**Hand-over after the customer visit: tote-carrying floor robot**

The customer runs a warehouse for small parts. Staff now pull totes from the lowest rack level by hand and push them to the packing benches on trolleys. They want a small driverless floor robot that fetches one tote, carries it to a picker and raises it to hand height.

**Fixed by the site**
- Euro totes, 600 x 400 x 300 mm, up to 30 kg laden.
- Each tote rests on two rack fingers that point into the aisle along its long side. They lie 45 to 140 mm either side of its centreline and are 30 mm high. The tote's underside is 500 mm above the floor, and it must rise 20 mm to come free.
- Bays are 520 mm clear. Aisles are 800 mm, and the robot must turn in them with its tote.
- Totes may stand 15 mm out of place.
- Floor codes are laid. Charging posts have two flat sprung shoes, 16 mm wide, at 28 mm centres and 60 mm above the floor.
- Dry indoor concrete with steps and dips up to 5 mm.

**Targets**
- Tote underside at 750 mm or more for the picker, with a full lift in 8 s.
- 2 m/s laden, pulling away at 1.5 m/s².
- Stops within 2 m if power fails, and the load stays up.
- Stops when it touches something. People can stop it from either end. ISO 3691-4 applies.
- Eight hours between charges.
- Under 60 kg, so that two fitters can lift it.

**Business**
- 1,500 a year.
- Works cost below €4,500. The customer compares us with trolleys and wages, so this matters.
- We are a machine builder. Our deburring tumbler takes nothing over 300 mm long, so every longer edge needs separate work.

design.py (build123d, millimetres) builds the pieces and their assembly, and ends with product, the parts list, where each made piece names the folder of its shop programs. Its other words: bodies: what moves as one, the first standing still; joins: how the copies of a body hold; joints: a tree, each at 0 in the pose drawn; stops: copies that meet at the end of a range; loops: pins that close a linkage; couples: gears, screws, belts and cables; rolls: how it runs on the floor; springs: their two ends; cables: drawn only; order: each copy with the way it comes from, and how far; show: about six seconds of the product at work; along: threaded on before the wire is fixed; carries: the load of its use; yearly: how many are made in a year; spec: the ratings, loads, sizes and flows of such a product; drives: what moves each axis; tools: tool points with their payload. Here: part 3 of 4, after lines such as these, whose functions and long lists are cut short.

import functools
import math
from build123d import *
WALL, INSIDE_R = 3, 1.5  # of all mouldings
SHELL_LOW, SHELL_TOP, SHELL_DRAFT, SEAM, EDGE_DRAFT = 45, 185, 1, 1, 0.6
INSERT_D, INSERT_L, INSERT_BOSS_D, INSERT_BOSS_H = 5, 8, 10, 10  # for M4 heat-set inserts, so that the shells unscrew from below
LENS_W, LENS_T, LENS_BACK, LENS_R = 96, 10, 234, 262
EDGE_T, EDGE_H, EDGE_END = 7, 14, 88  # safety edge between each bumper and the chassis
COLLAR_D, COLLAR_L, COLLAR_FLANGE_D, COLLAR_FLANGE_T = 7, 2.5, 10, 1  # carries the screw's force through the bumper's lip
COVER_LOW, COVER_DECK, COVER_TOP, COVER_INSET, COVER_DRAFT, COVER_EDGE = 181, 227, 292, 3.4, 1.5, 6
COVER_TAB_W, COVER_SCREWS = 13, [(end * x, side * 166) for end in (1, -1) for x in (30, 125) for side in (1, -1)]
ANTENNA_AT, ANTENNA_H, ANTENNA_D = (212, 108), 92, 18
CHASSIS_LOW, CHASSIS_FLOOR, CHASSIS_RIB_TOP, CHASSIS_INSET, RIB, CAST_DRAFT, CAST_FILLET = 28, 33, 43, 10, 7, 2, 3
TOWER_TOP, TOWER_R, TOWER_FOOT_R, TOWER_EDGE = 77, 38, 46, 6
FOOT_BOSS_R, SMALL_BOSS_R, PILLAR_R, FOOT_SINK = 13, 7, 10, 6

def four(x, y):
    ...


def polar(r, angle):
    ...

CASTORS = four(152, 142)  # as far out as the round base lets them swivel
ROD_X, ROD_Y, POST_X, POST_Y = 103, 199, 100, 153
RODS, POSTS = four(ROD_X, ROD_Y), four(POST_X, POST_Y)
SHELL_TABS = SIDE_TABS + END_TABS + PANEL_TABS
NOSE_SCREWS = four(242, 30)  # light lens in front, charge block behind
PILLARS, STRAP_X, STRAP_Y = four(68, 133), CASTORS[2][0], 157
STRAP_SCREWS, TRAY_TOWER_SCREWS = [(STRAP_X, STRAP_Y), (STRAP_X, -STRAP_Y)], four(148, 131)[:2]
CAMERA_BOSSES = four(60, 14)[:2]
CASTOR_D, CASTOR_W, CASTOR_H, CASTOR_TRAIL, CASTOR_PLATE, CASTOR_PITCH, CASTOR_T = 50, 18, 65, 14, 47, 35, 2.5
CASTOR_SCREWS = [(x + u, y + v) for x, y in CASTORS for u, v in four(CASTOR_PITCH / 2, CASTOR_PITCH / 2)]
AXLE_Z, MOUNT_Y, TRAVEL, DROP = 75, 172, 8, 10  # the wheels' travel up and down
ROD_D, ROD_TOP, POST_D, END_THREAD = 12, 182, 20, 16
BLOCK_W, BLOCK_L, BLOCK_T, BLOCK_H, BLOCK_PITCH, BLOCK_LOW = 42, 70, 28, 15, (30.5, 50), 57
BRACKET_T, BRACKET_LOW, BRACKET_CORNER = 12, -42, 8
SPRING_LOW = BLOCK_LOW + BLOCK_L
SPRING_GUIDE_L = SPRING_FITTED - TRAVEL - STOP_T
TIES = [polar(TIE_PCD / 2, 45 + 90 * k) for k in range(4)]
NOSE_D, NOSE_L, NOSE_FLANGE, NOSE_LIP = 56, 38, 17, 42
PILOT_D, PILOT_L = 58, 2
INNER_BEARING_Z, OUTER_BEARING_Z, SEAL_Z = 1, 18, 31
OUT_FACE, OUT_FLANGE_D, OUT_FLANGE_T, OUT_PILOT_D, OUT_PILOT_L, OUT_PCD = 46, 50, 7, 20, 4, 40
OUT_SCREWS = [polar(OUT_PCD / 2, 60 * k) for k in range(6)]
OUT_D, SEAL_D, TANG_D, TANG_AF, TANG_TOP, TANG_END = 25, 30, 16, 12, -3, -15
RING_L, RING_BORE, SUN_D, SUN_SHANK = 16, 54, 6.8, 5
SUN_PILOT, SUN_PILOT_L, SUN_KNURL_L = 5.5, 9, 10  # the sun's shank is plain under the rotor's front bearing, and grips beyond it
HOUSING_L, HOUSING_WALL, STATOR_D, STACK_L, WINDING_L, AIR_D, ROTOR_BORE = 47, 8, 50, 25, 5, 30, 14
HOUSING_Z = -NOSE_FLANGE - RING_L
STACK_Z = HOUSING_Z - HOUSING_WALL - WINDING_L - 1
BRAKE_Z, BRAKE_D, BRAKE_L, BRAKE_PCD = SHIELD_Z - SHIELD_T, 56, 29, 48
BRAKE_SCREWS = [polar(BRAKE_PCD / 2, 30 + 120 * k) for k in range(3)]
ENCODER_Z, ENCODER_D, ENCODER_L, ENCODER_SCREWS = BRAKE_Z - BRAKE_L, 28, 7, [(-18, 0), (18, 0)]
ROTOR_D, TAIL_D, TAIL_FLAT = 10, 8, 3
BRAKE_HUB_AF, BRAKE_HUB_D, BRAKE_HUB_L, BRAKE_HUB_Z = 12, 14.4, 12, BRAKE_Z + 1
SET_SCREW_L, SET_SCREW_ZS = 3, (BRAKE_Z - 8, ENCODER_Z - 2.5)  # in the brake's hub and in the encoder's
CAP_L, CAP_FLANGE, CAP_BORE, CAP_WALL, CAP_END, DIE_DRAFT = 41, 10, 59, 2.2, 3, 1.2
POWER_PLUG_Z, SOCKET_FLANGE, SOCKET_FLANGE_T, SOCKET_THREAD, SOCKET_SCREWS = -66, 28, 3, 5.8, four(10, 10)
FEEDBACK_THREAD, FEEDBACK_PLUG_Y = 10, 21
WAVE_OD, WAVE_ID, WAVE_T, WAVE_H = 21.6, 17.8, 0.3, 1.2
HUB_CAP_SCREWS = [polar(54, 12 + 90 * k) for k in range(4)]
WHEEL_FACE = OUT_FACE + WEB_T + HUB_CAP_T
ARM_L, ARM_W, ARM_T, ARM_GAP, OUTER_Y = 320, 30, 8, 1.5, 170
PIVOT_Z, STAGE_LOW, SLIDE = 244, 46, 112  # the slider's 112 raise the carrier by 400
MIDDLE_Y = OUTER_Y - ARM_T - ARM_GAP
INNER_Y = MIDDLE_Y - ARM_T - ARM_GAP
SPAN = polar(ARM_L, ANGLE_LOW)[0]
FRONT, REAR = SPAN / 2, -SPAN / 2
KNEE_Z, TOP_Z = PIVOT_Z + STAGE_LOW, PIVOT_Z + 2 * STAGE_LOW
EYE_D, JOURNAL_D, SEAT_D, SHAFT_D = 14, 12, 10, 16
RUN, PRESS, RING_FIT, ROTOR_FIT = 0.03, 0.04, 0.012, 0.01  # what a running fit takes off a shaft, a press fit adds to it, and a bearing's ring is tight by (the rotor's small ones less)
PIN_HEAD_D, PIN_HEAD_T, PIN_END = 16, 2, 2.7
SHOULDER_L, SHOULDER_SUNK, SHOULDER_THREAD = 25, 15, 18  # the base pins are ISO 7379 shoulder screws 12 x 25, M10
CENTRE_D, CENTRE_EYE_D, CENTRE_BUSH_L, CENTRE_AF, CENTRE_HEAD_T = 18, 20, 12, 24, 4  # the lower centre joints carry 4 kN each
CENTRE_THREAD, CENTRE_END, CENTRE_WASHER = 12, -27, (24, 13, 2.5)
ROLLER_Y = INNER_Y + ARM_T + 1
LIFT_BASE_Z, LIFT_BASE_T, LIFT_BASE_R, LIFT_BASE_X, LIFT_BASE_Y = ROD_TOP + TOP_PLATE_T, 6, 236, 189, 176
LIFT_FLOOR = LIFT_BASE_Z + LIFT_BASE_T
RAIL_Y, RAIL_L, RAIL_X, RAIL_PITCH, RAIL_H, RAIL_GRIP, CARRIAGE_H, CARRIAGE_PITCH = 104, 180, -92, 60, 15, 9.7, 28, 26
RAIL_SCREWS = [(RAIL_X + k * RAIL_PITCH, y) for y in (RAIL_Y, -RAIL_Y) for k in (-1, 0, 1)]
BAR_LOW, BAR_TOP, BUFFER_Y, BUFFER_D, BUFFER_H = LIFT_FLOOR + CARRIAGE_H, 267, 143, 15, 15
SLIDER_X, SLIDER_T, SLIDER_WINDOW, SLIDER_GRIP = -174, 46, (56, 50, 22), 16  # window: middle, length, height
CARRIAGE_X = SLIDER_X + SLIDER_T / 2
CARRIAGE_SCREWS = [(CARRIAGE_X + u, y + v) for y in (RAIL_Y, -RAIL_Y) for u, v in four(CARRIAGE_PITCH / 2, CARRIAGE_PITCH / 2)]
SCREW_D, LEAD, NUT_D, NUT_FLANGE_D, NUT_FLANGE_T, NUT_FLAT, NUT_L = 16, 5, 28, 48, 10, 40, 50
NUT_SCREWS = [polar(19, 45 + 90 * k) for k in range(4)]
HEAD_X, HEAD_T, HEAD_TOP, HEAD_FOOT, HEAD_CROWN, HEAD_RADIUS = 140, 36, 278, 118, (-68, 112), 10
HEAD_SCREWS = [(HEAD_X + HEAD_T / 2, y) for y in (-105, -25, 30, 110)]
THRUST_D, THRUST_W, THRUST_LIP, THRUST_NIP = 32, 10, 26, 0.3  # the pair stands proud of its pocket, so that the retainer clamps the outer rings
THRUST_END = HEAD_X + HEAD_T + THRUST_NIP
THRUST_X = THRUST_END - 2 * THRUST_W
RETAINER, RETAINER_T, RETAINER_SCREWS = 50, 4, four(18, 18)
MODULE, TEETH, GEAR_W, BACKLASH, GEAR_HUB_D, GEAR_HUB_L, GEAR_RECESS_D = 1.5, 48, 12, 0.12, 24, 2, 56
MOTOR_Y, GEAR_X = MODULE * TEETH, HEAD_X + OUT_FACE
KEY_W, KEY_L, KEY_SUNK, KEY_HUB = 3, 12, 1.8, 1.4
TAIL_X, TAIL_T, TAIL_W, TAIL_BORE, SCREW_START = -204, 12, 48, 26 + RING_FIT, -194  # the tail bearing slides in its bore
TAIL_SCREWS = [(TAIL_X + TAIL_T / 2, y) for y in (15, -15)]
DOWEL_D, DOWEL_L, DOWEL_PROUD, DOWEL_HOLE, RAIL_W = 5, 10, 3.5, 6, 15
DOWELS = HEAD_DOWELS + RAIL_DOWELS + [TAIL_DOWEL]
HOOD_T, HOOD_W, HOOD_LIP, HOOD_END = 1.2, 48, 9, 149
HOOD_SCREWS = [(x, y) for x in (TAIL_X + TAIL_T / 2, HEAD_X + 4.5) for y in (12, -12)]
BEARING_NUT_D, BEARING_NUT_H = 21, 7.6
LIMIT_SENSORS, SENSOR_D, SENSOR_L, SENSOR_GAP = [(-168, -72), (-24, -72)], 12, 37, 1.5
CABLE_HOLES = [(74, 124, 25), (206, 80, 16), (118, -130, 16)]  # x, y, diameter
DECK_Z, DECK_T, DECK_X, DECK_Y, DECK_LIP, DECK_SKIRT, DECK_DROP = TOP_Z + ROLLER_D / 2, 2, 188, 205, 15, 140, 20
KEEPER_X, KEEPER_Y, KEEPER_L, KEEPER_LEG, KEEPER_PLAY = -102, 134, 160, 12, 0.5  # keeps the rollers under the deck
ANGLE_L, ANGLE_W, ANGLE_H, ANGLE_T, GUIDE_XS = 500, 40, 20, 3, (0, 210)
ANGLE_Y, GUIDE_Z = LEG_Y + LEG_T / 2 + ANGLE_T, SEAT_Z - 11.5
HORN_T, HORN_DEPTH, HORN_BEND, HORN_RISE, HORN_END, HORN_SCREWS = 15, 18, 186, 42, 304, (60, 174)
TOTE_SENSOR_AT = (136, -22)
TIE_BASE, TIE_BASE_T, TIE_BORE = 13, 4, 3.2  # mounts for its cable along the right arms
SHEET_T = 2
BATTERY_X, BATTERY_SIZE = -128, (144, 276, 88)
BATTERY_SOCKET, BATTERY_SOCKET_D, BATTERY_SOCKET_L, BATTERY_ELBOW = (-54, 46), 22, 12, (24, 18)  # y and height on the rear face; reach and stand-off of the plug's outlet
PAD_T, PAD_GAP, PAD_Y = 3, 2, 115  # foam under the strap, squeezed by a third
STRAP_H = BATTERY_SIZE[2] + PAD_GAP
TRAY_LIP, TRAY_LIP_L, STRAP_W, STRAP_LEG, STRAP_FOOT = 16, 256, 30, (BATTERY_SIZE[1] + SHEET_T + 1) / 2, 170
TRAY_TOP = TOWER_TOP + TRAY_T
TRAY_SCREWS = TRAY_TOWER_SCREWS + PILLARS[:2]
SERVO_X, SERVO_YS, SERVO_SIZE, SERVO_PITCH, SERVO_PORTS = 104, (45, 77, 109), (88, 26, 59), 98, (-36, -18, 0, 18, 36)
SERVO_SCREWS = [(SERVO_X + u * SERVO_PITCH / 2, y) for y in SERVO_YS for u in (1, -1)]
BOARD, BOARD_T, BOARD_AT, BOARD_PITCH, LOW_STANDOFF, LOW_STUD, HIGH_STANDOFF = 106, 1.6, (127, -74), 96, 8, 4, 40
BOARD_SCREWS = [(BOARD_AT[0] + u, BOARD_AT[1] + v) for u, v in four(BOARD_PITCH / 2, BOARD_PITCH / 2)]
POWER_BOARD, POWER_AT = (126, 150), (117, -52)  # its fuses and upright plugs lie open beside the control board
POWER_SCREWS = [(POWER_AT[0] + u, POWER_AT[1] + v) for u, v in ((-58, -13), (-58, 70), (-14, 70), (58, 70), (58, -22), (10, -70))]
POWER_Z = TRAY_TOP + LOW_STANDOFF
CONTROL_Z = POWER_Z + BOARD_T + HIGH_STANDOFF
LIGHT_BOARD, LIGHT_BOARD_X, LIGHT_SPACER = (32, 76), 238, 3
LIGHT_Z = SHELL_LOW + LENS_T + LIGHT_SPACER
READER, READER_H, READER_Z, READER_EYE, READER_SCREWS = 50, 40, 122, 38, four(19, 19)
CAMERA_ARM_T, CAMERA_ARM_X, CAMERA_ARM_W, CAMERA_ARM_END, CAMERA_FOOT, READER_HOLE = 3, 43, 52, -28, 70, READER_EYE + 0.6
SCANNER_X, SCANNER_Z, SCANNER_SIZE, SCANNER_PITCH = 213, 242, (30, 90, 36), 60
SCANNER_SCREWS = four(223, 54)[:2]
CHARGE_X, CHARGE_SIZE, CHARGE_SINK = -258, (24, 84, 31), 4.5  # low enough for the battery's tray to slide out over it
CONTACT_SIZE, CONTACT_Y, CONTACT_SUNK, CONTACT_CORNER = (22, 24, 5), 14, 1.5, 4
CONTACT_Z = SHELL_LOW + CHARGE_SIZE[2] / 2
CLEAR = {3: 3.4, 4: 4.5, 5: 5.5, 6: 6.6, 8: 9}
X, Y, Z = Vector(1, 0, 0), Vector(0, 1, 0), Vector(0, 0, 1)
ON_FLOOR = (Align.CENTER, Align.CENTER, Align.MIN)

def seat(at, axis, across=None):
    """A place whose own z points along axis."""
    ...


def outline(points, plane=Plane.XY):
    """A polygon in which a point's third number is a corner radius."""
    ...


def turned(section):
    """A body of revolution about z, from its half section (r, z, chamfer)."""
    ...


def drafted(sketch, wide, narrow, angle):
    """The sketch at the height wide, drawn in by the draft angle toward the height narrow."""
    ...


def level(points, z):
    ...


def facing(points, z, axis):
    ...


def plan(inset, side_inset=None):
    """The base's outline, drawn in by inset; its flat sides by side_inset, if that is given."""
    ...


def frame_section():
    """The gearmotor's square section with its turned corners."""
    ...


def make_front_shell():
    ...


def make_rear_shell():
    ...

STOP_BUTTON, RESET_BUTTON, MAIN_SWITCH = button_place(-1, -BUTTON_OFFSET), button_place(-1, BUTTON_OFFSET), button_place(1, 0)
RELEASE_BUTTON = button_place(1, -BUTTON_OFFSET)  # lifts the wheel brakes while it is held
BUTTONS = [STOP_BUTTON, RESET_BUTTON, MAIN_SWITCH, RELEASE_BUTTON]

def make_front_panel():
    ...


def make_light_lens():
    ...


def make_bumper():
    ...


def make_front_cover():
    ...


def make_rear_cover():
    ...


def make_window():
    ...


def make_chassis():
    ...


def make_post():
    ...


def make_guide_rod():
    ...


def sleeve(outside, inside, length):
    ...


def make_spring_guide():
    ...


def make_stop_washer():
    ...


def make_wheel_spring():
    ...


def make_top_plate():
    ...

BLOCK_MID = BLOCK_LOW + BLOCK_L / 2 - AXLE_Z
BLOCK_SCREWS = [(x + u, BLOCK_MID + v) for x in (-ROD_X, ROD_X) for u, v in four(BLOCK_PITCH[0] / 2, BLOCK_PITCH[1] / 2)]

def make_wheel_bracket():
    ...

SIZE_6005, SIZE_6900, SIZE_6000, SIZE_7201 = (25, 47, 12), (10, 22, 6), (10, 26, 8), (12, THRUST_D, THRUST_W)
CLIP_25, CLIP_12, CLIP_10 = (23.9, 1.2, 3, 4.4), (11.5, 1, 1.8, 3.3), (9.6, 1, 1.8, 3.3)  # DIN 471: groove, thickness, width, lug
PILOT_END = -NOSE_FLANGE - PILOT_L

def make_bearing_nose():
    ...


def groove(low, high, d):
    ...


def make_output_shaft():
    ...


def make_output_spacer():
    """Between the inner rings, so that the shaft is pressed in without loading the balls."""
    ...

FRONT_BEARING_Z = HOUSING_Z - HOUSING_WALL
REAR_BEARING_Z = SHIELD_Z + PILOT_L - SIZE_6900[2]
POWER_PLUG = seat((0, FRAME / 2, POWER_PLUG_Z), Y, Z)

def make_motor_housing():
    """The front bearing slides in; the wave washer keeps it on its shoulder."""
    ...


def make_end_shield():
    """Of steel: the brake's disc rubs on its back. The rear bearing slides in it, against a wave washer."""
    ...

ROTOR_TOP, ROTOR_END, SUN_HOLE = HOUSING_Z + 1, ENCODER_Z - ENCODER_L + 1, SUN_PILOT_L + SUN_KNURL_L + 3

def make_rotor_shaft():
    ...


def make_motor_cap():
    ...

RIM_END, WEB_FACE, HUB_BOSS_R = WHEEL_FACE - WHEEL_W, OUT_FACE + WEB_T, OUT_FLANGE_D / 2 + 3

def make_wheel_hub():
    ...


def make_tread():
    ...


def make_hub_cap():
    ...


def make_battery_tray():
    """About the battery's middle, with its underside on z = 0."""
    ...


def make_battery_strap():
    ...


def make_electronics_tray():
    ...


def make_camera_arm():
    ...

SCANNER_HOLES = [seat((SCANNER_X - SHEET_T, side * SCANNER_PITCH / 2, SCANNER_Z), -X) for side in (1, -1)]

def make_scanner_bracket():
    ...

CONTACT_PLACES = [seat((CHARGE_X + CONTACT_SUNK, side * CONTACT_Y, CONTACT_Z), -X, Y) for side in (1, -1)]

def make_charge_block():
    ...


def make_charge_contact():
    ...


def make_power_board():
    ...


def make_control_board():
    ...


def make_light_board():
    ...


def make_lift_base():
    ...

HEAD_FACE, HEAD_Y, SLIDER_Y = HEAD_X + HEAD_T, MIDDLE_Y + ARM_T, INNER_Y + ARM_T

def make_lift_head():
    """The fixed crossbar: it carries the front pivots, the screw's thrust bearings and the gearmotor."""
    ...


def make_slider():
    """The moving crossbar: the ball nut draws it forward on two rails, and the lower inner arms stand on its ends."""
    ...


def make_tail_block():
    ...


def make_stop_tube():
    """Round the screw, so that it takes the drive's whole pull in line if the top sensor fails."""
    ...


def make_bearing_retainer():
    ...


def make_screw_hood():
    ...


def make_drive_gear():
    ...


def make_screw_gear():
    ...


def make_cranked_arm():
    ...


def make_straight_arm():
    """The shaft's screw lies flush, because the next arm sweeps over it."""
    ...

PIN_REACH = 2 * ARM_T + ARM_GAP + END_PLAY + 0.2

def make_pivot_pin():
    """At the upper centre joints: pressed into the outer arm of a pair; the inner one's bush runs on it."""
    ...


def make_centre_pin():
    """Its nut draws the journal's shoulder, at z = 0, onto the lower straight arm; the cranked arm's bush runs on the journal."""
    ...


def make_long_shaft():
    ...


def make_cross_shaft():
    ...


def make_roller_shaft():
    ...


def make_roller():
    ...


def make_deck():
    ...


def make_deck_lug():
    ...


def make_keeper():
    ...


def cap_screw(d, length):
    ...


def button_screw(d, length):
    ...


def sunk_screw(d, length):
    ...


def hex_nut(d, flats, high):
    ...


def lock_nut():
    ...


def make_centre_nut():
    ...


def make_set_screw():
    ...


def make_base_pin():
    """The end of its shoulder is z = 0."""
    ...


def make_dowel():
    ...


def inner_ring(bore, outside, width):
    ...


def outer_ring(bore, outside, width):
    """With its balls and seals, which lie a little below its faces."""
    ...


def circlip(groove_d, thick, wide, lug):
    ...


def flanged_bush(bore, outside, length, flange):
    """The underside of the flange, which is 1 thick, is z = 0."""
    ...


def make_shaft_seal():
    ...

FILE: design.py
def make_ring_gear():
    with BuildPart() as ring:
        extrude(Pos(0, 0, HOUSING_Z) * frame_section(), RING_L, dir=Z)
        for z, axis in ((-NOSE_FLANGE, Z), (HOUSING_Z, -Z)):
            with Locations(seat((0, 0, z), axis)):
                CounterBoreHole(RING_BORE / 2, PILOT_D / 2, PILOT_L + 0.2, RING_L)
        with Locations(*TIES):
            Hole(CLEAR[5] / 2)
    return ring.part


def make_planet_carrier():
    orbit, planet, low = (RING_BORE + SUN_D) / 4, (RING_BORE - SUN_D) / 4 - 0.1, HOUSING_Z + PILOT_L + 1
    with BuildPart() as carrier:
        add(turned([(0, PILOT_END), (22, PILOT_END), (22, TANG_END - 0.5), (13, TANG_END - 0.5), (13, TANG_TOP), (0, TANG_TOP)]))
        with Locations((0, 0, low)):
            with PolarLocations(orbit, 3):
                Cylinder(planet, PILOT_END - 0.5 - low, align=ON_FLOOR)
                Cylinder(3, PILOT_END - low, align=ON_FLOOR)
        with BuildSketch(Plane.XY.offset(TANG_TOP)):
            Circle(TANG_D / 2)
            Rectangle(TANG_D, TANG_AF, mode=Mode.INTERSECT)
        extrude(amount=TANG_END - 0.3 - TANG_TOP, mode=Mode.SUBTRACT)
    return carrier.part


def make_sun_gear():
    """The end of its shank is knurled."""
    shank, pilot, step = SUN_SHANK / 2 + 0.035, (SUN_PILOT - RUN) / 2, ROTOR_TOP - SUN_PILOT_L
    return turned([(0, step - SUN_KNURL_L), (shank, step - SUN_KNURL_L, 0.4), (shank, step), (pilot, step + 0.5), (pilot, ROTOR_TOP), (SUN_D / 2, ROTOR_TOP), (SUN_D / 2, PILOT_END - 0.5), (0, PILOT_END - 0.5)])


def make_stator():
    """The lamination stack with its two end windings."""
    inner, outer, low = AIR_D / 2 + 1.5, STATOR_D / 2 - 2.5, STACK_Z - STACK_L
    with BuildPart() as stator:
        with BuildSketch(Plane.XY.offset(STACK_Z)):
            Circle(STATOR_D / 2)
            Circle(AIR_D / 2, mode=Mode.SUBTRACT)
            with PolarLocations(AIR_D / 2, 12):
                Rectangle(2.4, 1.2, mode=Mode.SUBTRACT)
        extrude(amount=-STACK_L)
        add(turned([(inner, low - WINDING_L, 1.5), (outer, low - WINDING_L, 1.5), (outer, STACK_Z + WINDING_L, 1.5), (inner, STACK_Z + WINDING_L, 1.5)]))
    return stator.part


def make_magnet_rotor():
    with BuildPart() as rotor:
        with BuildSketch(Plane.XY.offset(STACK_Z)):
            Circle(AIR_D / 2 - 0.6)
            Circle(ROTOR_BORE / 2, mode=Mode.SUBTRACT)
            with PolarLocations(AIR_D / 2 - 0.6, 10):
                Rectangle(4, 0.6, mode=Mode.SUBTRACT)
        extrude(amount=-STACK_L)
    return rotor.part


SET_SCREWS = [seat((0, TAIL_FLAT + SET_SCREW_L, z), Y) for z in SET_SCREW_ZS]


def tail_hub(blank, screw):
    """A hub on the rotor shaft's tail; its set screw bears on the flat."""
    with BuildPart() as hub:
        add(blank)
        with BuildSketch(Plane.XY.offset(BRAKE_HUB_Z)):
            Circle(TAIL_D / 2)
            with Locations((0, TAIL_FLAT + TAIL_D / 2)):
                Rectangle(TAIL_D, TAIL_D, mode=Mode.SUBTRACT)
        extrude(amount=-CAP_L, mode=Mode.SUBTRACT)
        with Locations(screw):
            Hole(1.5, SET_SCREW_L + 1)
    return hub.part


def make_brake_hub():
    with BuildPart() as blank:
        with BuildSketch(Plane.XY.offset(BRAKE_HUB_Z)):
            Rectangle(BRAKE_HUB_AF, BRAKE_HUB_AF)
            Circle(BRAKE_HUB_D / 2, mode=Mode.INTERSECT)
        extrude(amount=-BRAKE_HUB_L)
    return tail_hub(blank.part, SET_SCREWS[0])


def make_brake_body():
    """Coil, springs and armature plate, on three spacer sleeves."""
    with BuildPart() as body:
        add(turned([(7.5, BRAKE_Z - 5.2), (BRAKE_D / 2 - 0.5, BRAKE_Z - 5.2), (BRAKE_D / 2 - 0.5, BRAKE_Z - 8.2), (BRAKE_D / 2, BRAKE_Z - 8.2), (BRAKE_D / 2, ENCODER_Z, 0.5), (7.5, ENCODER_Z)]))
        with Locations(*level(BRAKE_SCREWS, BRAKE_Z - 6)):
            Cylinder(2.75, 6, align=ON_FLOOR)
            Hole(1.6)
        with Locations(*facing(ENCODER_SCREWS, ENCODER_Z, -Z)):
            Hole(1.5, 6)
    return body.part


def make_brake_disc():
    """It floats on the square hub, so that the armature clamps it against the end shield; drawn released."""
    with BuildPart() as disc:
        with BuildSketch(Plane.XY.offset(BRAKE_Z - 0.1)):
            Circle(20)
            Rectangle(BRAKE_HUB_AF + RUN, BRAKE_HUB_AF + RUN, mode=Mode.SUBTRACT)
        extrude(amount=-5)
    return disc.part


def make_encoder_case():
    with BuildPart() as case:
        with BuildSketch(Plane.XY.offset(ENCODER_Z)):
            SlotCenterPoint((0, 0), ENCODER_SCREWS[0], 7)
            with Locations(*ENCODER_SCREWS):
                Circle(1.6, mode=Mode.SUBTRACT)
        extrude(amount=-2)
        with Locations((0, 0, ENCODER_Z - ENCODER_L)):
            Cylinder(ENCODER_D / 2, ENCODER_L, align=ON_FLOOR)
        with Locations((0, 0, ENCODER_Z)):
            Hole(ENCODER_D / 2 - 1.5, ENCODER_L - 0.7)
        with Locations(SET_SCREWS[1]):  # for the set screw's key
            Cylinder(1.7, ENCODER_D, align=ON_FLOOR, mode=Mode.SUBTRACT)
    return case.part


def make_encoder_disc():
    return tail_hub(turned([(0, ENCODER_Z - 0.3), (6, ENCODER_Z - 0.3), (6, ENCODER_Z - 4.8), (12, ENCODER_Z - 4.8), (12, ROTOR_END + 0.2), (0, ROTOR_END + 0.2)]), SET_SCREWS[1])


def make_wave_washer():
    """Three waves, at its working height."""
    rise = (WAVE_H - WAVE_T) / 2
    edges = [Edge.make_spline([(*polar(d / 2, a), rise + polar(rise, 3 * a)[0]) for a in range(0, 360, 10)], periodic=True) for d in (WAVE_ID, WAVE_OD)]
    with BuildPart() as washer:
        extrude(Face.make_surface_from_curves(*edges), WAVE_T, dir=Z)
    return washer.part


POWER_ELBOW, FEEDBACK_ELBOW = (30, 21), (15, 9)  # reach and height of the lead's outlet


def make_power_plug():
    """Angled flange socket and plug, mated; the leads are joined in its chamber, and the cable leaves toward +y."""
    reach, high = POWER_ELBOW
    with BuildPart() as plug:
        with BuildSketch():
            RectangleRounded(SOCKET_FLANGE, SOCKET_FLANGE, 3)
            with Locations(*SOCKET_SCREWS):
                Circle(CLEAR[3] / 2, mode=Mode.SUBTRACT)
        extrude(amount=SOCKET_FLANGE_T)
        add(turned([(0, 0), (11, 0), (11, high + 9, 4), (0, high + 9)]))
        with Locations(seat((0, 0, high), Y)):
            Cylinder(7, reach, align=ON_FLOOR)
        Cylinder(9, high + 2, align=ON_FLOOR, mode=Mode.SUBTRACT)
    return plug.part


@functools.cache
def elbow_plug(thread, length, reach, high):
    """Socket and elbow plug, mated; the lead leaves toward +y."""
    r = thread / 2 + 1.5
    with BuildPart() as plug:
        add(turned([(0, -length), (thread / 2, -length), (thread / 2, 0), (r, 0), (r, high + r - 0.5, 2), (0, high + r - 0.5)]))
        with Locations(seat((0, 0, high), Y)):
            Cylinder(r - 2, reach, align=ON_FLOOR)
    return plug.part


def make_bush_block():
    """Its seat is z = 0, and the rod runs along y."""
    with BuildPart() as block:
        Box(BLOCK_W, BLOCK_L, BLOCK_T - 4, align=ON_FLOOR)
        Box(BLOCK_W - 20, BLOCK_L, BLOCK_T, align=ON_FLOOR)
        with Locations(seat((0, 0, BLOCK_H), Y)):
            Hole(ROD_D / 2 + 0.02)
        with Locations(*facing(four(BLOCK_PITCH[0] / 2, BLOCK_PITCH[1] / 2), 0, -Z)):
            CounterBoreHole(2.15, 2.5, 12, BLOCK_T)
    return block.part


def make_castor_plate():
    """The top of the plate is z = 0."""
    with BuildPart() as plate:
        with BuildSketch():
            RectangleRounded(CASTOR_PLATE, CASTOR_PLATE, 5)
            with GridLocations(CASTOR_PITCH, CASTOR_PITCH, 2, 2):
                Circle(CLEAR[5] / 2, mode=Mode.SUBTRACT)
        extrude(amount=-CASTOR_T)
        add(turned([(0, -CASTOR_T), (15, -CASTOR_T), (18, -5.5), (4, -5.5), (4, -11.6), (6, -11.6), (5, -13), (0, -13)]))  # upper race and king pin
    return plate.part


CASTOR_AXLE = (-CASTOR_TRAIL, 0, CASTOR_D / 2 - CASTOR_H)


def make_castor_fork():
    inside = CASTOR_W / 2 + 1.5
    with BuildPart() as fork:
        add(turned([(4.1, -5.6), (18, -5.6), (20, -9), (20, -11.5), (4.1, -11.5)]))
        for side in (1, -1):
            with BuildSketch(Plane.XZ.offset(side * (inside + CASTOR_T / 2))):
                add(outline([(13, -10), (-13, -10), (-CASTOR_TRAIL - 8, CASTOR_AXLE[2] - 7, 6), (-CASTOR_TRAIL + 5, CASTOR_AXLE[2] - 7, 6)]))
            extrude(amount=CASTOR_T / 2, both=True)
        with Locations(seat(CASTOR_AXLE, Y)):
            Cylinder(3, 2 * (inside + CASTOR_T + 0.1))  # riveted flush
    return fork.part


def make_castor_wheel():
    half = CASTOR_W / 2
    return turned([(3.1, -half - 1.3), (7, -half - 1.3), (7, 3 - half), (18, 3 - half), (18, -half), (CASTOR_D / 2, -half, 2), (CASTOR_D / 2, half, 2), (18, half), (18, half - 3), (7, half - 3), (7, half + 1.3), (3.1, half + 1.3)])


def rail_section(play):
    side = RAIL_W / 2 + play
    right = [(side, -play), (side, 6.7), (side - 2, 8.7), (side - 2, 10.2), (side, 12), (side, RAIL_H + play)]
    return outline(right + [(-y, z) for y, z in right[::-1]], Plane.YZ)


def make_profile_rail():
    with BuildPart() as rail:
        extrude(rail_section(0), RAIL_L / 2, both=True)
        with Locations((0, 0, RAIL_H)):
            with GridLocations(RAIL_PITCH, 0, 3, 1):
                CounterBoreHole(CLEAR[4] / 2, 3.75, RAIL_H - RAIL_GRIP)
    return rail.part


def make_carriage():
    with BuildPart() as carriage:
        with Locations((0, 0, 4.3)):
            Box(39.4, 34, CARRIAGE_H - 4.3, align=ON_FLOOR)
            Box(61.4, 33, CARRIAGE_H - 5.5, align=ON_FLOOR)  # end caps and wipers
        extrude(rail_section(0.05), RAIL_L / 2, both=True, mode=Mode.SUBTRACT)
        with Locations(*level(four(CARRIAGE_PITCH / 2, CARRIAGE_PITCH / 2), CARRIAGE_H)):
            Hole(2, 5)
    return carriage.part


SCREW_TAIL, SCREW_GEAR_Z, SCREW_CLIP_Z = SCREW_START - SIZE_6000[2], GEAR_X - GEAR_HUB_L, GEAR_X + GEAR_W
KEY_Z = (SCREW_GEAR_Z + SCREW_CLIP_Z) / 2


def make_ball_screw():
    """Along z, which lies along the robot's x. Journals of 12 and 10 for the usual fixed and floating supports."""
    with BuildPart() as screw:
        add(turned([(0, SCREW_TAIL - PIN_END), (5, SCREW_TAIL - PIN_END, 0.5), (5, SCREW_START), (SCREW_D / 2, SCREW_START, 0.8), (SCREW_D / 2, THRUST_X, 0.5), (6, THRUST_X), (6, SCREW_GEAR_Z),
                    (SEAT_D / 2, SCREW_GEAR_Z), (SEAT_D / 2, SCREW_CLIP_Z + PIN_END, 0.5), (0, SCREW_CLIP_Z + PIN_END)]))
        add([groove(z, z + 1.1, CLIP_10[0]) for z in (SCREW_TAIL - 1.1, SCREW_CLIP_Z)], mode=Mode.SUBTRACT)
        with BuildSketch(Plane((SEAT_D / 2 - KEY_SUNK, 0, KEY_Z), Z, X)):
            SlotOverall(KEY_L, KEY_W)
        extrude(amount=KEY_W, mode=Mode.SUBTRACT)
        with BuildSketch(Plane.XY.offset(SCREW_TAIL - PIN_END)):  # a key holds the screw here while the bearing nut is tightened
            RegularPolygon(2.5, 6, major_radius=False)
        extrude(amount=6, mode=Mode.SUBTRACT)
    return screw.part


def make_bearing_nut():
    """Its face, 18 across, clamps the two inner rings against the screw's shoulder; a nylon ring locks it."""
    with BuildPart() as nut:
        add(turned([(6, 0), (BEARING_NUT_D / 2, 0, 1.5), (BEARING_NUT_D / 2, 5), (9, 5), (9, BEARING_NUT_H, 0.8), (6, BEARING_NUT_H)]))
        with PolarLocations(BEARING_NUT_D / 2, 4):
            Box(3, 3, 5, align=ON_FLOOR, mode=Mode.SUBTRACT)
    return nut.part


def make_key():
    with BuildPart() as key:
        with BuildSketch():
            SlotOverall(KEY_L, KEY_W)
        extrude(amount=KEY_W)
    return key.part


def make_ball_nut():
    """The flange seats on z = 0."""
    with BuildPart() as nut:
        with BuildSketch():
            Circle(NUT_FLANGE_D / 2)
            Rectangle(NUT_FLANGE_D, NUT_FLAT, mode=Mode.INTERSECT)
            with Locations(*NUT_SCREWS):
                Circle(CLEAR[5] / 2, mode=Mode.SUBTRACT)
        extrude(amount=-NUT_FLANGE_T)
        add(turned([(0, 0), (NUT_D / 2, 0), (NUT_D / 2, NUT_L - NUT_FLANGE_T, 0.8), (0, NUT_L - NUT_FLANGE_T)]))
        Hole(SCREW_D / 2 + 0.2)
    return nut.part


def make_buffer():
    return turned([(0, -10), (2, -10), (2, 0), (BUFFER_D / 2, 0), (BUFFER_D / 2, BUFFER_H, 1), (0, BUFFER_H)])


def make_barrel_sensor():
    """M12 x 1; its face is z = 0 and its lead leaves below."""
    return turned([(0, -SENSOR_L), (SENSOR_D / 2, -SENSOR_L, 1), (SENSOR_D / 2, 0, 0.5), (0, 0)])


BATTERY_MOUTH = seat((-BATTERY_SIZE[0] / 2, *BATTERY_SOCKET), -X, -Y)
SOCKET_H = 8


def make_battery():
    """About its middle, standing on z = 0; its shrouded socket faces the rear."""
    with BuildPart() as pack:
        Box(*BATTERY_SIZE, align=ON_FLOOR)
        fillet(pack.edges().filter_by(Axis.X), 4)
        with Locations(BATTERY_MOUTH):
            Hole(BATTERY_SOCKET_D / 2, BATTERY_SOCKET_L)
    return pack.part


def make_battery_plug():
    """It seats on z = 0, and its leads leave toward -y. Contacts and key are left out"""
    (reach, high), r = BATTERY_ELBOW, BATTERY_SOCKET_D / 2
    with BuildPart() as plug:
        add(turned([(0, 1 - BATTERY_SOCKET_L), (r, 1 - BATTERY_SOCKET_L, 1), (r, 0), (r + 3, 0), (r + 3, high + 7, 3), (0, high + 7)]))
        with Locations((0, -reach / 2, high)):
            Box(2 * r, reach, 10)
    return plug.part


def make_safety_edge():
    """Its self-adhesive foot lies on the chassis's drafted rim."""
    with BuildPart() as edge:
        extrude(Pos(0, 0, CHASSIS_RIB_TOP - EDGE_H) * plan(CHASSIS_INSET - EDGE_T), EDGE_H, dir=Z)
        add(drafted(plan(CHASSIS_INSET), CHASSIS_LOW, CHASSIS_RIB_TOP, CAST_DRAFT), mode=Mode.SUBTRACT)
        split(bisect_by=Plane.YZ.offset(EDGE_END))
    return edge.part


def make_servo_drive():
    with BuildPart() as drive:
        Box(SERVO_PITCH + 8, SERVO_SIZE[1], 2, align=ON_FLOOR)
        Box(*SERVO_SIZE, align=ON_FLOOR)
        with Locations((0, SERVO_SIZE[1] / 2, 6)):  # cooling fins
            with GridLocations(8, 0, 10, 1):
                Box(4, 10, SERVO_SIZE[2], align=ON_FLOOR, mode=Mode.SUBTRACT)
        with Locations(*[(u, -3, SERVO_SIZE[2]) for u in SERVO_PORTS]):  # motor, feedback, supply, safe torque off and brake, CAN
            Box(15, 10, SOCKET_H, align=ON_FLOOR)
        with GridLocations(SERVO_PITCH, 0, 2, 1):
            Hole(CLEAR[3] / 2)
    return drive.part


@functools.cache
def standoff(length, stud):
    with BuildPart() as post:
        with BuildSketch():
            RegularPolygon(2.75, 6, major_radius=False)
        extrude(amount=length)
        Cylinder(1.5, stud, align=(Align.CENTER, Align.CENTER, Align.MAX))
        with Locations((0, 0, length)):
            Hole(1.5, 6)
    return post.part


def make_code_reader():
    """Its seat is z = 0; the lens and the ring light look down."""
    with BuildPart() as reader:
        with BuildSketch():
            RectangleRounded(READER, READER, 5)
        extrude(amount=READER_H)
        add(turned([(0, -3), (7, -3), (7, -7), (9, -7), (9, -4), (READER_EYE / 2, -4), (READER_EYE / 2, 0), (0, 0)]))
        with Locations(*facing(READER_SCREWS, 0, -Z)):
            Hole(1.5, 6.5)
    return reader.part


def make_scanner():
    """Its back is z = 0."""
    depth, width, height = SCANNER_SIZE
    with BuildPart() as scanner:
        with BuildSketch():
            RectangleRounded(width, height, 8)
        extrude(amount=depth)
        with Locations((0, 0, depth)):
            with GridLocations(28, 0, 3, 1):
                Hole(8, 1.5)
        with Locations(*facing([(side * SCANNER_PITCH / 2, 0) for side in (1, -1)], 0, -Z)):
            Hole(2, 8)
    return scanner.part

def make_antenna():
    return turned([(0, -12), (5, -12), (5, 0), (ANTENNA_D / 2 + 2, 0), (ANTENNA_D / 2 + 2, 8, 1), (ANTENNA_D / 2, 8), (ANTENNA_D / 2 - 1.5, ANTENNA_H, 3), (0, ANTENNA_H)])


BUTTON_DEPTH, STOP_DEPTH = 30, 20


def make_stop_body():
    """For a 16 mm panel hole; the panel's face is z = 0."""
    return turned([(0, -STOP_DEPTH), (7.5, -STOP_DEPTH), (7.5, -11), (8, -11), (8, 0), (10, 0), (10, 5, 1), (6.7, 5), (6.7, 0), (0, 0)])


def make_stop_head():
    with BuildPart() as head:
        revolve(outline([(0, 4.2), (6.7, 4.2), (6.7, 13), (15, 13, 1.5), (15, 27, 7), (0, 27)], Plane.XZ), Axis.Z)
    return head.part


def make_push_button():
    return turned([(0, -BUTTON_DEPTH), (7, -BUTTON_DEPTH), (7, -15), (8, -15), (8, 0), (9, 0), (9, 2, 0.8), (6.3, 2), (6.3, 1), (6, 1), (6, 2.3), (0, 2.3)])


@functools.cache
def grommet(hole):
    """It sits in the lift base, whose top is z = 0."""
    r, low = hole / 2, -LIFT_BASE_T
    return turned([(r - 2, low - 2, 0.6), (r + 1, low - 2, 0.8), (r + 1, low), (r, low), (r, 0), (r + 2, 0), (r + 2, 2, 0.8), (r - 2, 2, 0.6)])


def make_insert():
    return turned([(2, 0), (INSERT_D / 2, 0), (INSERT_D / 2, -INSERT_L), (2, -INSERT_L)])


def make_collar():
    """Its end seats on z = 0."""
    top = COLLAR_L + COLLAR_FLANGE_T
    return turned([(2.15, 0), (COLLAR_D / 2, 0, 0.3), (COLLAR_D / 2, COLLAR_L), (COLLAR_FLANGE_D / 2, COLLAR_L), (COLLAR_FLANGE_D / 2, top), (2.15, top)])


def make_foam_pad():
    with BuildPart() as pad:
        Box(STRAP_W, STRAP_W, PAD_T, align=ON_FLOOR)
    return pad.part


TIE_Z = TIE_BASE_T + TIE_BORE / 2


def make_tie_mount():
    """With its tie drawn round a cable that runs along x."""
    with BuildPart() as mount:
        Box(TIE_BASE, TIE_BASE, 1.5, align=ON_FLOOR)
        Box(8, 8, TIE_BASE_T - 0.1, align=ON_FLOOR)
        with Locations(seat((0, 0, TIE_Z), X)):
            Cylinder(TIE_BORE / 2 + 1.1, 2.5)
            Cylinder(TIE_BORE / 2, 2.5, mode=Mode.SUBTRACT)
    return mount.part


def make_ring_terminal():
    """The barrel points along +y."""
    with BuildPart() as terminal:
        with BuildSketch():
            Circle(5)
            Rectangle(5, 12, align=(Align.CENTER, Align.MIN))
            Circle(2.65, mode=Mode.SUBTRACT)
        extrude(amount=1)
        with Locations(seat((0, 9, 3.3), Y)):
            Cylinder(3.2, 12, align=ON_FLOOR)
    return terminal.part


# ================================================================ Places
HALF_TURN = Rot(0, 0, 180)
SIDES = (1, -1)


def spots(points, z, frames=(Location(),)):
    return [frame * Pos(x, y, z) for frame in frames for x, y in points]


def beneath(points, z, frames=(Location(),)):
    return [frame * place for frame in frames for place in facing(points, z, -Z)]


def along(frames, *heights):
    return [frame * Pos(0, 0, z) for frame in frames for z in heights]


def outward(x, y, z):
    """On the left and on the right, each facing out."""
    return [seat((x, side * y, z), side * Y, X) for side in SIDES]


def abreast(x, y, z, heading):
    """For the left and the right plate of a pair, whose inner faces are y from the middle."""
    return [seat((x, at, z), Y, heading) for at in (y, -y - ARM_T)]


def inward(x, y, z):
    return [seat((x, side * y, z), -side * Y, X) for side in SIDES]


def mirrored(x, y, z, heading):
    """As abreast, but each plate's top faces out."""
    return [seat((x, side * y, z), side * Y, heading) for side in SIDES]


LEFT_UNIT = seat((0, MOUNT_Y, AXLE_Z), Y, -X)
WHEEL_UNITS = [LEFT_UNIT, HALF_TURN * LEFT_UNIT]
LIFT_UNIT = seat((HEAD_X, MOTOR_Y, PIVOT_Z), X, Y)
UNITS = [*WHEEL_UNITS, LIFT_UNIT]
LIFT_AXIS = seat((0, 0, PIVOT_Z), X, Y)
SCREW_AXIS = LIFT_AXIS * Rot(0, 0, 180 / TEETH)
POWER_PLUGS = [unit * POWER_PLUG * Rot(0, 0, turn) for unit, turn in zip(UNITS, (90, 0, 0))]  # the left one points inward, past the battery
FEEDBACK_PLUG = seat((0, FEEDBACK_PLUG_Y, BRAKE_Z - CAP_L), -Z, -X)
OUTPUT_BEARINGS, ROTOR_BEARINGS = along(UNITS, INNER_BEARING_Z, OUTER_BEARING_Z), along(UNITS, FRONT_BEARING_Z, REAR_BEARING_Z)
THRUST_BEARINGS = along([LIFT_AXIS], THRUST_X, THRUST_X + THRUST_W)

CROSS_Z, UPPER_CROSS_Z = PIVOT_Z + STAGE_LOW / 2, KNEE_Z + STAGE_LOW / 2
UP_FORWARD, UP_BACK = Vector(SPAN, 0, STAGE_LOW), Vector(-SPAN, 0, STAGE_LOW)
STRAIGHT_ARMS = mirrored(REAR, MIDDLE_Y, PIVOT_Z, UP_FORWARD) + mirrored(REAR, MIDDLE_Y, KNEE_Z, UP_FORWARD) + mirrored(FRONT, INNER_Y, KNEE_Z, UP_BACK)
BASE_PINS = outward(FRONT, HEAD_Y - SHOULDER_SUNK, PIVOT_Z) + outward(REAR, SLIDER_Y - SHOULDER_SUNK, PIVOT_Z)
PINS, CENTRE_NUTS = outward(0, HEAD_Y, UPPER_CROSS_Z), inward(0, MIDDLE_Y, CROSS_Z)
BUSHES = (inward(FRONT, OUTER_Y, PIVOT_Z) + inward(REAR, MIDDLE_Y, PIVOT_Z) + outward(REAR, HEAD_Y, KNEE_Z)
          + outward(FRONT, SLIDER_Y, KNEE_Z) + outward(0, SLIDER_Y, UPPER_CROSS_Z) + outward(FRONT, SLIDER_Y, TOP_Z))
KNEE_WASHERS, KNEE_WASHER = outward(REAR, OUTER_Y + ARM_T, KNEE_Z), (17, 6.4, 3)
ROLLERS = outward(REAR, ROLLER_Y, TOP_Z)
TIE_MOUNTS = [seat((x, -y, z + STAGE_LOW * x / up.X), Y, up) for x, y, z, up in
              ((70, MIDDLE_Y, CROSS_Z, UP_FORWARD), (60, INNER_Y, UPPER_CROSS_Z, UP_BACK), (110, MIDDLE_Y, UPPER_CROSS_Z, UP_FORWARD))]

DECK_TOP = DECK_Z + DECK_T
SIDE_GUIDES = [seat((x, side * ANGLE_Y, GUIDE_Z), side * Y, -side * X) for side in SIDES for x in GUIDE_XS]
END_GUIDES = [seat((end * HORN_END, 0, GUIDE_Z), end * X, end * Y) for end in SIDES]
STOP_BUTTONS = [STOP_BUTTON, HALF_TURN * STOP_BUTTON]
BATTERY_AT = Pos(BATTERY_X, 0, TOWER_TOP + SHEET_T)
TERMINALS = [seat((CHARGE_X + CHARGE_SIZE[0], side * CONTACT_Y, CONTACT_Z), X, -side * Z) for side in SIDES]
LIMIT_Z, TOTE_SENSOR_Z = BAR_LOW - SENSOR_GAP, DECK_TOP + 24
BUTTON_NUT, ANTENNA_NUT, SENSOR_NUT = (16, 19, 2.5), (10, 14, 3), (SENSOR_D, 17, 4)  # thread, flats, height

if __name__ == "__main__":
    assembly = Compound(children=[
        Location() * make_chassis(),  # Chassis-1
        *[at * make_castor_plate() for at in spots(CASTORS, CASTOR_H)],  # Castor plate
        *[at * make_castor_fork() for at in spots(CASTORS, CASTOR_H)],  # Castor fork
        *[at * seat(CASTOR_AXLE, Y) * make_castor_wheel() for at in spots(CASTORS, CASTOR_H)],  # Castor wheel
        *[at * cap_screw(5, 12) for at in beneath(CASTOR_SCREWS, CASTOR_H - CASTOR_T)],  # Castor screw
        *[at * make_guide_rod() for at in spots(RODS, SHELL_LOW - FOOT_SINK)],  # Guide rod
        *[at * make_post() for at in spots(POSTS, SHELL_LOW)],  # Post
        *[at * sunk_screw(6, 20) for at in beneath(RODS + POSTS, CHASSIS_LOW)],  # Foot screw
        *[at * make_stop_washer() for at in spots(RODS, SHELL_LOW) + spots(RODS, SPRING_LOW + SPRING_GUIDE_L)],  # Stop washer
        *[at * make_spring_guide() for at in spots(RODS, SPRING_LOW)],  # Spring guide
        *[at * make_wheel_spring() for at in spots(RODS, SPRING_LOW)],  # Wheel spring
        *[turn * Pos(0, 0, ROD_TOP) * make_top_plate() for turn in (Location(), HALF_TURN)],  # Top plate
        *[at * button_screw(6, 16) for at in spots(RODS, LIFT_BASE_Z)],  # Rod screw

        *[unit * make_bearing_nose() for unit in UNITS],  # Bearing nose
        *[at * outer_ring(*SIZE_6005) for at in OUTPUT_BEARINGS],  # Output bearing outer
        *[at * inner_ring(*SIZE_6005) for at in OUTPUT_BEARINGS],  # Output bearing inner
        *[unit * make_output_spacer() for unit in UNITS],  # Output spacer
        *[at * make_shaft_seal() for at in along(UNITS, SEAL_Z)],  # Shaft seal
        *[unit * make_output_shaft() for unit in UNITS],  # Output shaft
        *[at * circlip(*CLIP_25) for at in along(UNITS, INNER_BEARING_Z - CLIP_25[1])],  # Output circlip
        *[unit * make_ring_gear() for unit in UNITS],  # Ring gear
        *[unit * make_planet_carrier() for unit in UNITS],  # Planet carrier
        *[unit * make_sun_gear() for unit in UNITS],  # Sun gear
        *[unit * make_motor_housing() for unit in UNITS],  # Motor housing
        *[unit * make_stator() for unit in UNITS],  # Stator
        *[unit * make_magnet_rotor() for unit in UNITS],  # Rotor
        *[unit * make_rotor_shaft() for unit in UNITS],  # Rotor shaft
        *[at * outer_ring(*SIZE_6900) for at in ROTOR_BEARINGS],  # Rotor bearing outer
        *[at * inner_ring(*SIZE_6900) for at in ROTOR_BEARINGS],  # Rotor bearing inner
        *[at * make_wave_washer() for at in along(UNITS, REAR_BEARING_Z - WAVE_H)],  # Wave washer
        *[unit * make_end_shield() for unit in UNITS],  # End shield
        *[unit * make_brake_hub() for unit in UNITS],  # Brake hub
        *[unit * at * make_set_screw() for unit in UNITS for at in SET_SCREWS],  # Hub set screw
        *[unit * make_brake_body() for unit in WHEEL_UNITS],  # Brake body
        *[unit * make_brake_disc() for unit in WHEEL_UNITS],  # Brake disc
        LIFT_UNIT * make_brake_body(),  # Lift brake body-1
        LIFT_UNIT * make_brake_disc(),  # Lift brake disc-1
        *[at * cap_screw(3, 35) for at in beneath(BRAKE_SCREWS, ENCODER_Z, UNITS)],  # Brake screw
        *[unit * make_encoder_case() for unit in UNITS],  # Encoder case
        *[unit * make_encoder_disc() for unit in UNITS],  # Encoder disc
        *[at * button_screw(3, 6) for at in beneath(ENCODER_SCREWS, ENCODER_Z - 2, UNITS)],  # Encoder screw
        *[unit * make_motor_cap() for unit in UNITS],  # Motor cap
        *[at * cap_screw(5, 90) for at in beneath(TIES, BRAKE_Z - CAP_FLANGE, UNITS)],  # Tie screw
        *[at * make_power_plug() for at in POWER_PLUGS[:2]],  # Wheel motor plug
        POWER_PLUGS[2] * make_power_plug(),  # Lift motor plug-1
        *[at * cap_screw(3, 8) for at in spots(SOCKET_SCREWS, SOCKET_FLANGE_T, POWER_PLUGS)],  # Socket screw
        *[unit * FEEDBACK_PLUG * elbow_plug(FEEDBACK_THREAD, 4, *FEEDBACK_ELBOW) for unit in UNITS],  # Feedback plug
        *[at * cap_screw(5, 20) for at in spots(TIES, BRACKET_T, UNITS)],  # Mount screw
        *[at * sunk_screw(5, 12) for at in spots(OUT_SCREWS, WEB_FACE, UNITS)],  # Flange screw

        *[unit * make_wheel_bracket() for unit in WHEEL_UNITS],  # Wheel bracket
        *[at * make_bush_block() for at in spots([(-ROD_X, BLOCK_MID), (ROD_X, BLOCK_MID)], BRACKET_T, WHEEL_UNITS)],  # Linear bush
        *[at * button_screw(5, 20) for at in beneath(BLOCK_SCREWS, 0, WHEEL_UNITS)],  # Bush screw
        *[unit * make_wheel_hub() for unit in WHEEL_UNITS],  # Wheel hub
        *[unit * make_tread() for unit in WHEEL_UNITS],  # Tread
        *[at * make_hub_cap() for at in along(WHEEL_UNITS, WEB_FACE)],  # Hub cap
        *[at * button_screw(3, 6) for at in spots(HUB_CAP_SCREWS, WHEEL_FACE, WHEEL_UNITS)],  # Hub cap screw

        Location() * make_camera_arm(),  # Camera arm-1
        *[at * cap_screw(4, 12) for at in spots(CAMERA_BOSSES, SHELL_LOW + CAMERA_ARM_T)],  # Camera arm screw
        Pos(0, 0, READER_Z) * make_code_reader(),  # Code reader-1
        *[at * cap_screw(3, 8) for at in beneath(READER_SCREWS, READER_Z - CAMERA_ARM_T)],  # Reader screw
        Pos(BATTERY_X, 0, TOWER_TOP) * make_battery_tray(),  # Battery tray-1
        BATTERY_AT * make_battery(),  # Battery-1
        BATTERY_AT * BATTERY_MOUTH * make_battery_plug(),  # Battery plug-1
        Pos(STRAP_X, 0, TOWER_TOP + SHEET_T) * make_battery_strap(),  # Battery strap-1
        *[Pos(STRAP_X, side * PAD_Y, TOWER_TOP + SHEET_T + STRAP_H - PAD_T) * make_foam_pad() for side in SIDES],  # Foam pad
        *[at * cap_screw(6, 12) for at in spots(STRAP_SCREWS, TOWER_TOP + 2 * SHEET_T)],  # Strap screw
        Pos(0, 0, TOWER_TOP) * make_electronics_tray(),  # Electronics tray-1
        *[at * cap_screw(6, 12) for at in spots(TRAY_SCREWS, TRAY_TOP)],  # Tray screw
        *[Pos(SERVO_X, y, TRAY_TOP) * make_servo_drive() for y in SERVO_YS],  # Servo drive
        *[at * button_screw(3, 6) for at in spots(SERVO_SCREWS, TRAY_TOP + 2)],  # Servo screw
        *[at * standoff(LOW_STANDOFF, LOW_STUD) for at in spots(BOARD_SCREWS + POWER_SCREWS, TRAY_TOP)],  # Short standoff
        Pos(*POWER_AT, POWER_Z) * make_power_board(),  # Power board-1
        *[at * standoff(HIGH_STANDOFF, 6) for at in spots(BOARD_SCREWS, POWER_Z + BOARD_T)],  # Long standoff
        Pos(*BOARD_AT, CONTROL_Z) * make_control_board(),  # Control board-1
        *[at * button_screw(3, 6) for at in spots(BOARD_SCREWS, CONTROL_Z + BOARD_T) + spots(POWER_SCREWS, POWER_Z + BOARD_T)],  # Board screw
        Pos(0, 0, SHELL_LOW) * make_light_lens(),  # Light lens-1
        *[at * sleeve(8, 4.2, LIGHT_SPACER) for at in spots(NOSE_SCREWS[:2], SHELL_LOW + LENS_T)],  # Light spacer
        Pos(LIGHT_BOARD_X, 0, LIGHT_Z + BOARD_T) * Rot(180, 0, 0) * make_light_board(),  # Light board-1
        *[at * cap_screw(4, 25) for at in spots(NOSE_SCREWS[:2], LIGHT_Z + BOARD_T)],  # Light screw
        Location() * make_charge_block(),  # Charge block-1
        *[at * make_charge_contact() for at in CONTACT_PLACES],  # Charge contact
        *[at * sunk_screw(5, 35) for at in along(CONTACT_PLACES, CONTACT_SIZE[2])],  # Contact screw
        *[at * make_ring_terminal() for at in TERMINALS],  # Ring terminal
        *[at * lock_nut() for at in along(TERMINALS, 1)],  # Contact nut
        *[at * cap_screw(4, 40) for at in spots(NOSE_SCREWS[2:], SHELL_LOW + CHARGE_SIZE[2] - CHARGE_SINK)],  # Charge block screw

        Location() * make_front_shell(),  # Front shell-1
        HALF_TURN * make_rear_shell(),  # Rear shell-1
        Location() * make_front_panel(),  # Front panel-1
        *[at * make_insert() for at in beneath(SHELL_TABS, SHELL_LOW)],  # Shell insert
        *[at * make_stop_body() for at in STOP_BUTTONS],  # Stop button body
        *[at * make_stop_head() for at in STOP_BUTTONS],  # Stop button head
        RESET_BUTTON * make_push_button(),  # Reset button-1
        MAIN_SWITCH * make_push_button(),  # Main switch-1
        RELEASE_BUTTON * make_push_button(),  # Brake release button-1
        *[at * hex_nut(*BUTTON_NUT) for at in along(BUTTONS + STOP_BUTTONS[1:], -WALL - BUTTON_NUT[2])],  # Button nut
        *[turn * make_safety_edge() for turn in (Location(), HALF_TURN)],  # Safety edge
        *[turn * make_bumper() for turn in (Location(), HALF_TURN)],  # Bumper
        *[at * make_collar() for at in beneath(SHELL_TABS, CHASSIS_LOW)],  # Bumper collar
        *[at * button_screw(4, 30) for at in beneath(SHELL_TABS, CHASSIS_LOW - COLLAR_L - COLLAR_FLANGE_T)],  # Shell screw
        Location() * make_front_cover(),  # Front cover-1
        HALF_TURN * make_rear_cover(),  # Rear cover-1
        Location() * make_window(),  # Window-1
        Pos(*ANTENNA_AT, COVER_TOP) * make_antenna(),  # Antenna-1
        Pos(*ANTENNA_AT, COVER_TOP - WALL - ANTENNA_NUT[2]) * hex_nut(*ANTENNA_NUT),  # Antenna nut-1
        *[at * button_screw(4, 8) for at in spots(COVER_SCREWS, LIFT_FLOOR + WALL)],  # Cover screw

        Pos(0, 0, LIFT_BASE_Z) * make_lift_base(),  # Lift base-1
        *[at * make_dowel() for at in spots(DOWELS, LIFT_FLOOR + DOWEL_PROUD - DOWEL_L)],  # Dowel
        Pos(*CABLE_HOLES[0][:2], LIFT_FLOOR) * grommet(CABLE_HOLES[0][2]),  # Large grommet-1
        *[Pos(x, y, LIFT_FLOOR) * grommet(d) for x, y, d in CABLE_HOLES[1:]],  # Small grommet
        *[at * cap_screw(6, 25) for at in spots(POSTS, LIFT_FLOOR)],  # Post screw
        *[Pos(RAIL_X, side * RAIL_Y, LIFT_FLOOR) * make_profile_rail() for side in SIDES],  # Profile rail
        *[at * cap_screw(4, 16) for at in spots(RAIL_SCREWS, LIFT_FLOOR + RAIL_GRIP)],  # Rail screw
        *[Pos(CARRIAGE_X, side * RAIL_Y, LIFT_FLOOR) * make_carriage() for side in SIDES],  # Carriage
        Location() * make_slider(),  # Slider-1
        *[at * cap_screw(4, 20) for at in spots(CARRIAGE_SCREWS, BAR_LOW + SLIDER_GRIP)],  # Carriage screw
        Location() * make_lift_head(),  # Lift head-1
        *[at * cap_screw(6, 16) for at in beneath(HEAD_SCREWS, LIFT_BASE_Z)],  # Lift base screw
        *[at * make_buffer() for at in spots(four(FRONT, BUFFER_Y), BAR_TOP)],  # Buffer
        *[at * outer_ring(*SIZE_7201) for at in THRUST_BEARINGS],  # Thrust bearing outer
        *[at * inner_ring(*SIZE_7201) for at in THRUST_BEARINGS],  # Thrust bearing inner
        LIFT_AXIS * Pos(0, 0, THRUST_END) * make_bearing_retainer(),  # Bearing retainer-1
        *[at * cap_screw(4, 12) for at in spots(RETAINER_SCREWS, THRUST_END + RETAINER_T, [LIFT_AXIS])],  # Retainer screw
        SCREW_AXIS * make_ball_screw(),  # Ball screw-1
        LIFT_AXIS * Pos(0, 0, SLIDER_X) * make_ball_nut(),  # Ball nut-1
        *[at * cap_screw(5, 20) for at in beneath(NUT_SCREWS, SLIDER_X - NUT_FLANGE_T, [LIFT_AXIS])],  # Ball nut screw
        SCREW_AXIS * Pos(0, 0, THRUST_END) * make_bearing_nut(),  # Bearing nut-1
        SCREW_AXIS * seat((SEAT_D / 2 - KEY_SUNK, 0, KEY_Z), X, Z) * make_key(),  # Key-1
        SCREW_AXIS * Pos(0, 0, GEAR_X) * make_screw_gear(),  # Screw gear-1
        LIFT_UNIT * Pos(0, 0, OUT_FACE) * make_drive_gear(),  # Drive gear-1
        *[at * circlip(*CLIP_10) for at in along([SCREW_AXIS], SCREW_CLIP_Z, SCREW_TAIL - CLIP_10[1])],  # Screw circlip
        LIFT_AXIS * Pos(0, 0, SCREW_TAIL) * outer_ring(*SIZE_6000),  # Tail bearing outer-1
        LIFT_AXIS * Pos(0, 0, SCREW_TAIL) * inner_ring(*SIZE_6000),  # Tail bearing inner-1
        Location() * make_tail_block(),  # Tail block-1
        *[at * cap_screw(5, 16) for at in beneath(TAIL_SCREWS, LIFT_BASE_Z)],  # Tail screw
        LIFT_AXIS * make_stop_tube(),  # Stop tube-1
        *[at * make_barrel_sensor() for at in spots(LIMIT_SENSORS, LIMIT_Z)],  # Limit sensor
        *[at * hex_nut(*SENSOR_NUT) for at in spots(LIMIT_SENSORS, LIFT_FLOOR) + spots(LIMIT_SENSORS, LIFT_BASE_Z - SENSOR_NUT[2]) + along([Pos(*TOTE_SENSOR_AT)], DECK_TOP, DECK_Z - SENSOR_NUT[2])],  # Sensor nut
        Pos(0, 0, HEAD_TOP) * make_screw_hood(),  # Screw hood-1
        *[at * button_screw(3, 6) for at in spots(HOOD_SCREWS, HEAD_TOP + HOOD_T)],  # Hood screw
        Location() * make_scanner_bracket(),  # Scanner bracket-1
        seat((SCANNER_X, 0, SCANNER_Z), X, Y) * make_scanner(),  # Obstacle scanner-1
        *[at * button_screw(4, 8) for at in SCANNER_HOLES + spots(SCANNER_SCREWS, LIFT_FLOOR + SHEET_T)],  # Scanner screw

        *[at * make_cranked_arm() for at in abreast(FRONT, OUTER_Y, PIVOT_Z, -X)],  # Cranked arm
        *[at * make_straight_arm() for at in STRAIGHT_ARMS],  # Straight arm
        *[at * flanged_bush(JOURNAL_D, EYE_D, ARM_T + 1, 20) for at in BUSHES],  # Pivot bush
        *[at * make_base_pin() for at in BASE_PINS],  # Base pin
        *[at * flanged_bush(CENTRE_D, CENTRE_EYE_D, CENTRE_BUSH_L, 26) for at in inward(0, OUTER_Y, CROSS_Z)],  # Centre bush
        *[at * make_centre_pin() for at in outward(0, HEAD_Y, CROSS_Z)],  # Centre pin
        *[at * sleeve(*CENTRE_WASHER) for at in CENTRE_NUTS],  # Centre washer
        *[at * make_centre_nut() for at in along(CENTRE_NUTS, CENTRE_WASHER[2])],  # Centre nut
        *[at * make_pivot_pin() for at in PINS],  # Pivot pin
        *[at * circlip(*CLIP_12) for at in along(PINS, -PIN_REACH - CLIP_12[1])],  # Pin circlip
        seat((REAR, 0, KNEE_Z), Y) * make_long_shaft(),  # Long shaft-1
        *[seat((FRONT, 0, z), Y) * make_cross_shaft() for z in (KNEE_Z, TOP_Z)],  # Cross shaft
        *[at * sunk_screw(6, 16) for z in (KNEE_Z, TOP_Z) for at in outward(FRONT, HEAD_Y, z)],  # Shaft screw
        *[at * sleeve(*KNEE_WASHER) for at in KNEE_WASHERS],  # Knee washer
        *[at * button_screw(6, 16) for at in along(KNEE_WASHERS, KNEE_WASHER[2])],  # Knee screw
        seat((REAR, 0, TOP_Z), Y) * make_roller_shaft(),  # Roller shaft-1
        *[at * sleeve(16, SEAT_D, 1) for at in along(ROLLERS, -1)],  # Roller shim
        *[at * inner_ring(*SIZE_6000) for at in ROLLERS],  # Roller bearing inner
        *[at * outer_ring(*SIZE_6000) for at in ROLLERS],  # Roller bearing outer
        *[at * circlip(*CLIP_10) for at in along(ROLLERS, SIZE_6000[2])],  # Roller circlip
        *[at * make_roller() for at in ROLLERS],  # Roller
        *[at * make_tie_mount() for at in TIE_MOUNTS],  # Tie mount

        Pos(0, 0, DECK_Z) * make_deck(),  # Deck-1
        *[at * make_deck_lug() for at in abreast(FRONT, INNER_Y, TOP_Z, -X)],  # Deck lug
        *[at * make_keeper() for at in abreast(KEEPER_X, KEEPER_Y - ARM_T / 2, TOP_Z, -X)],  # Keeper
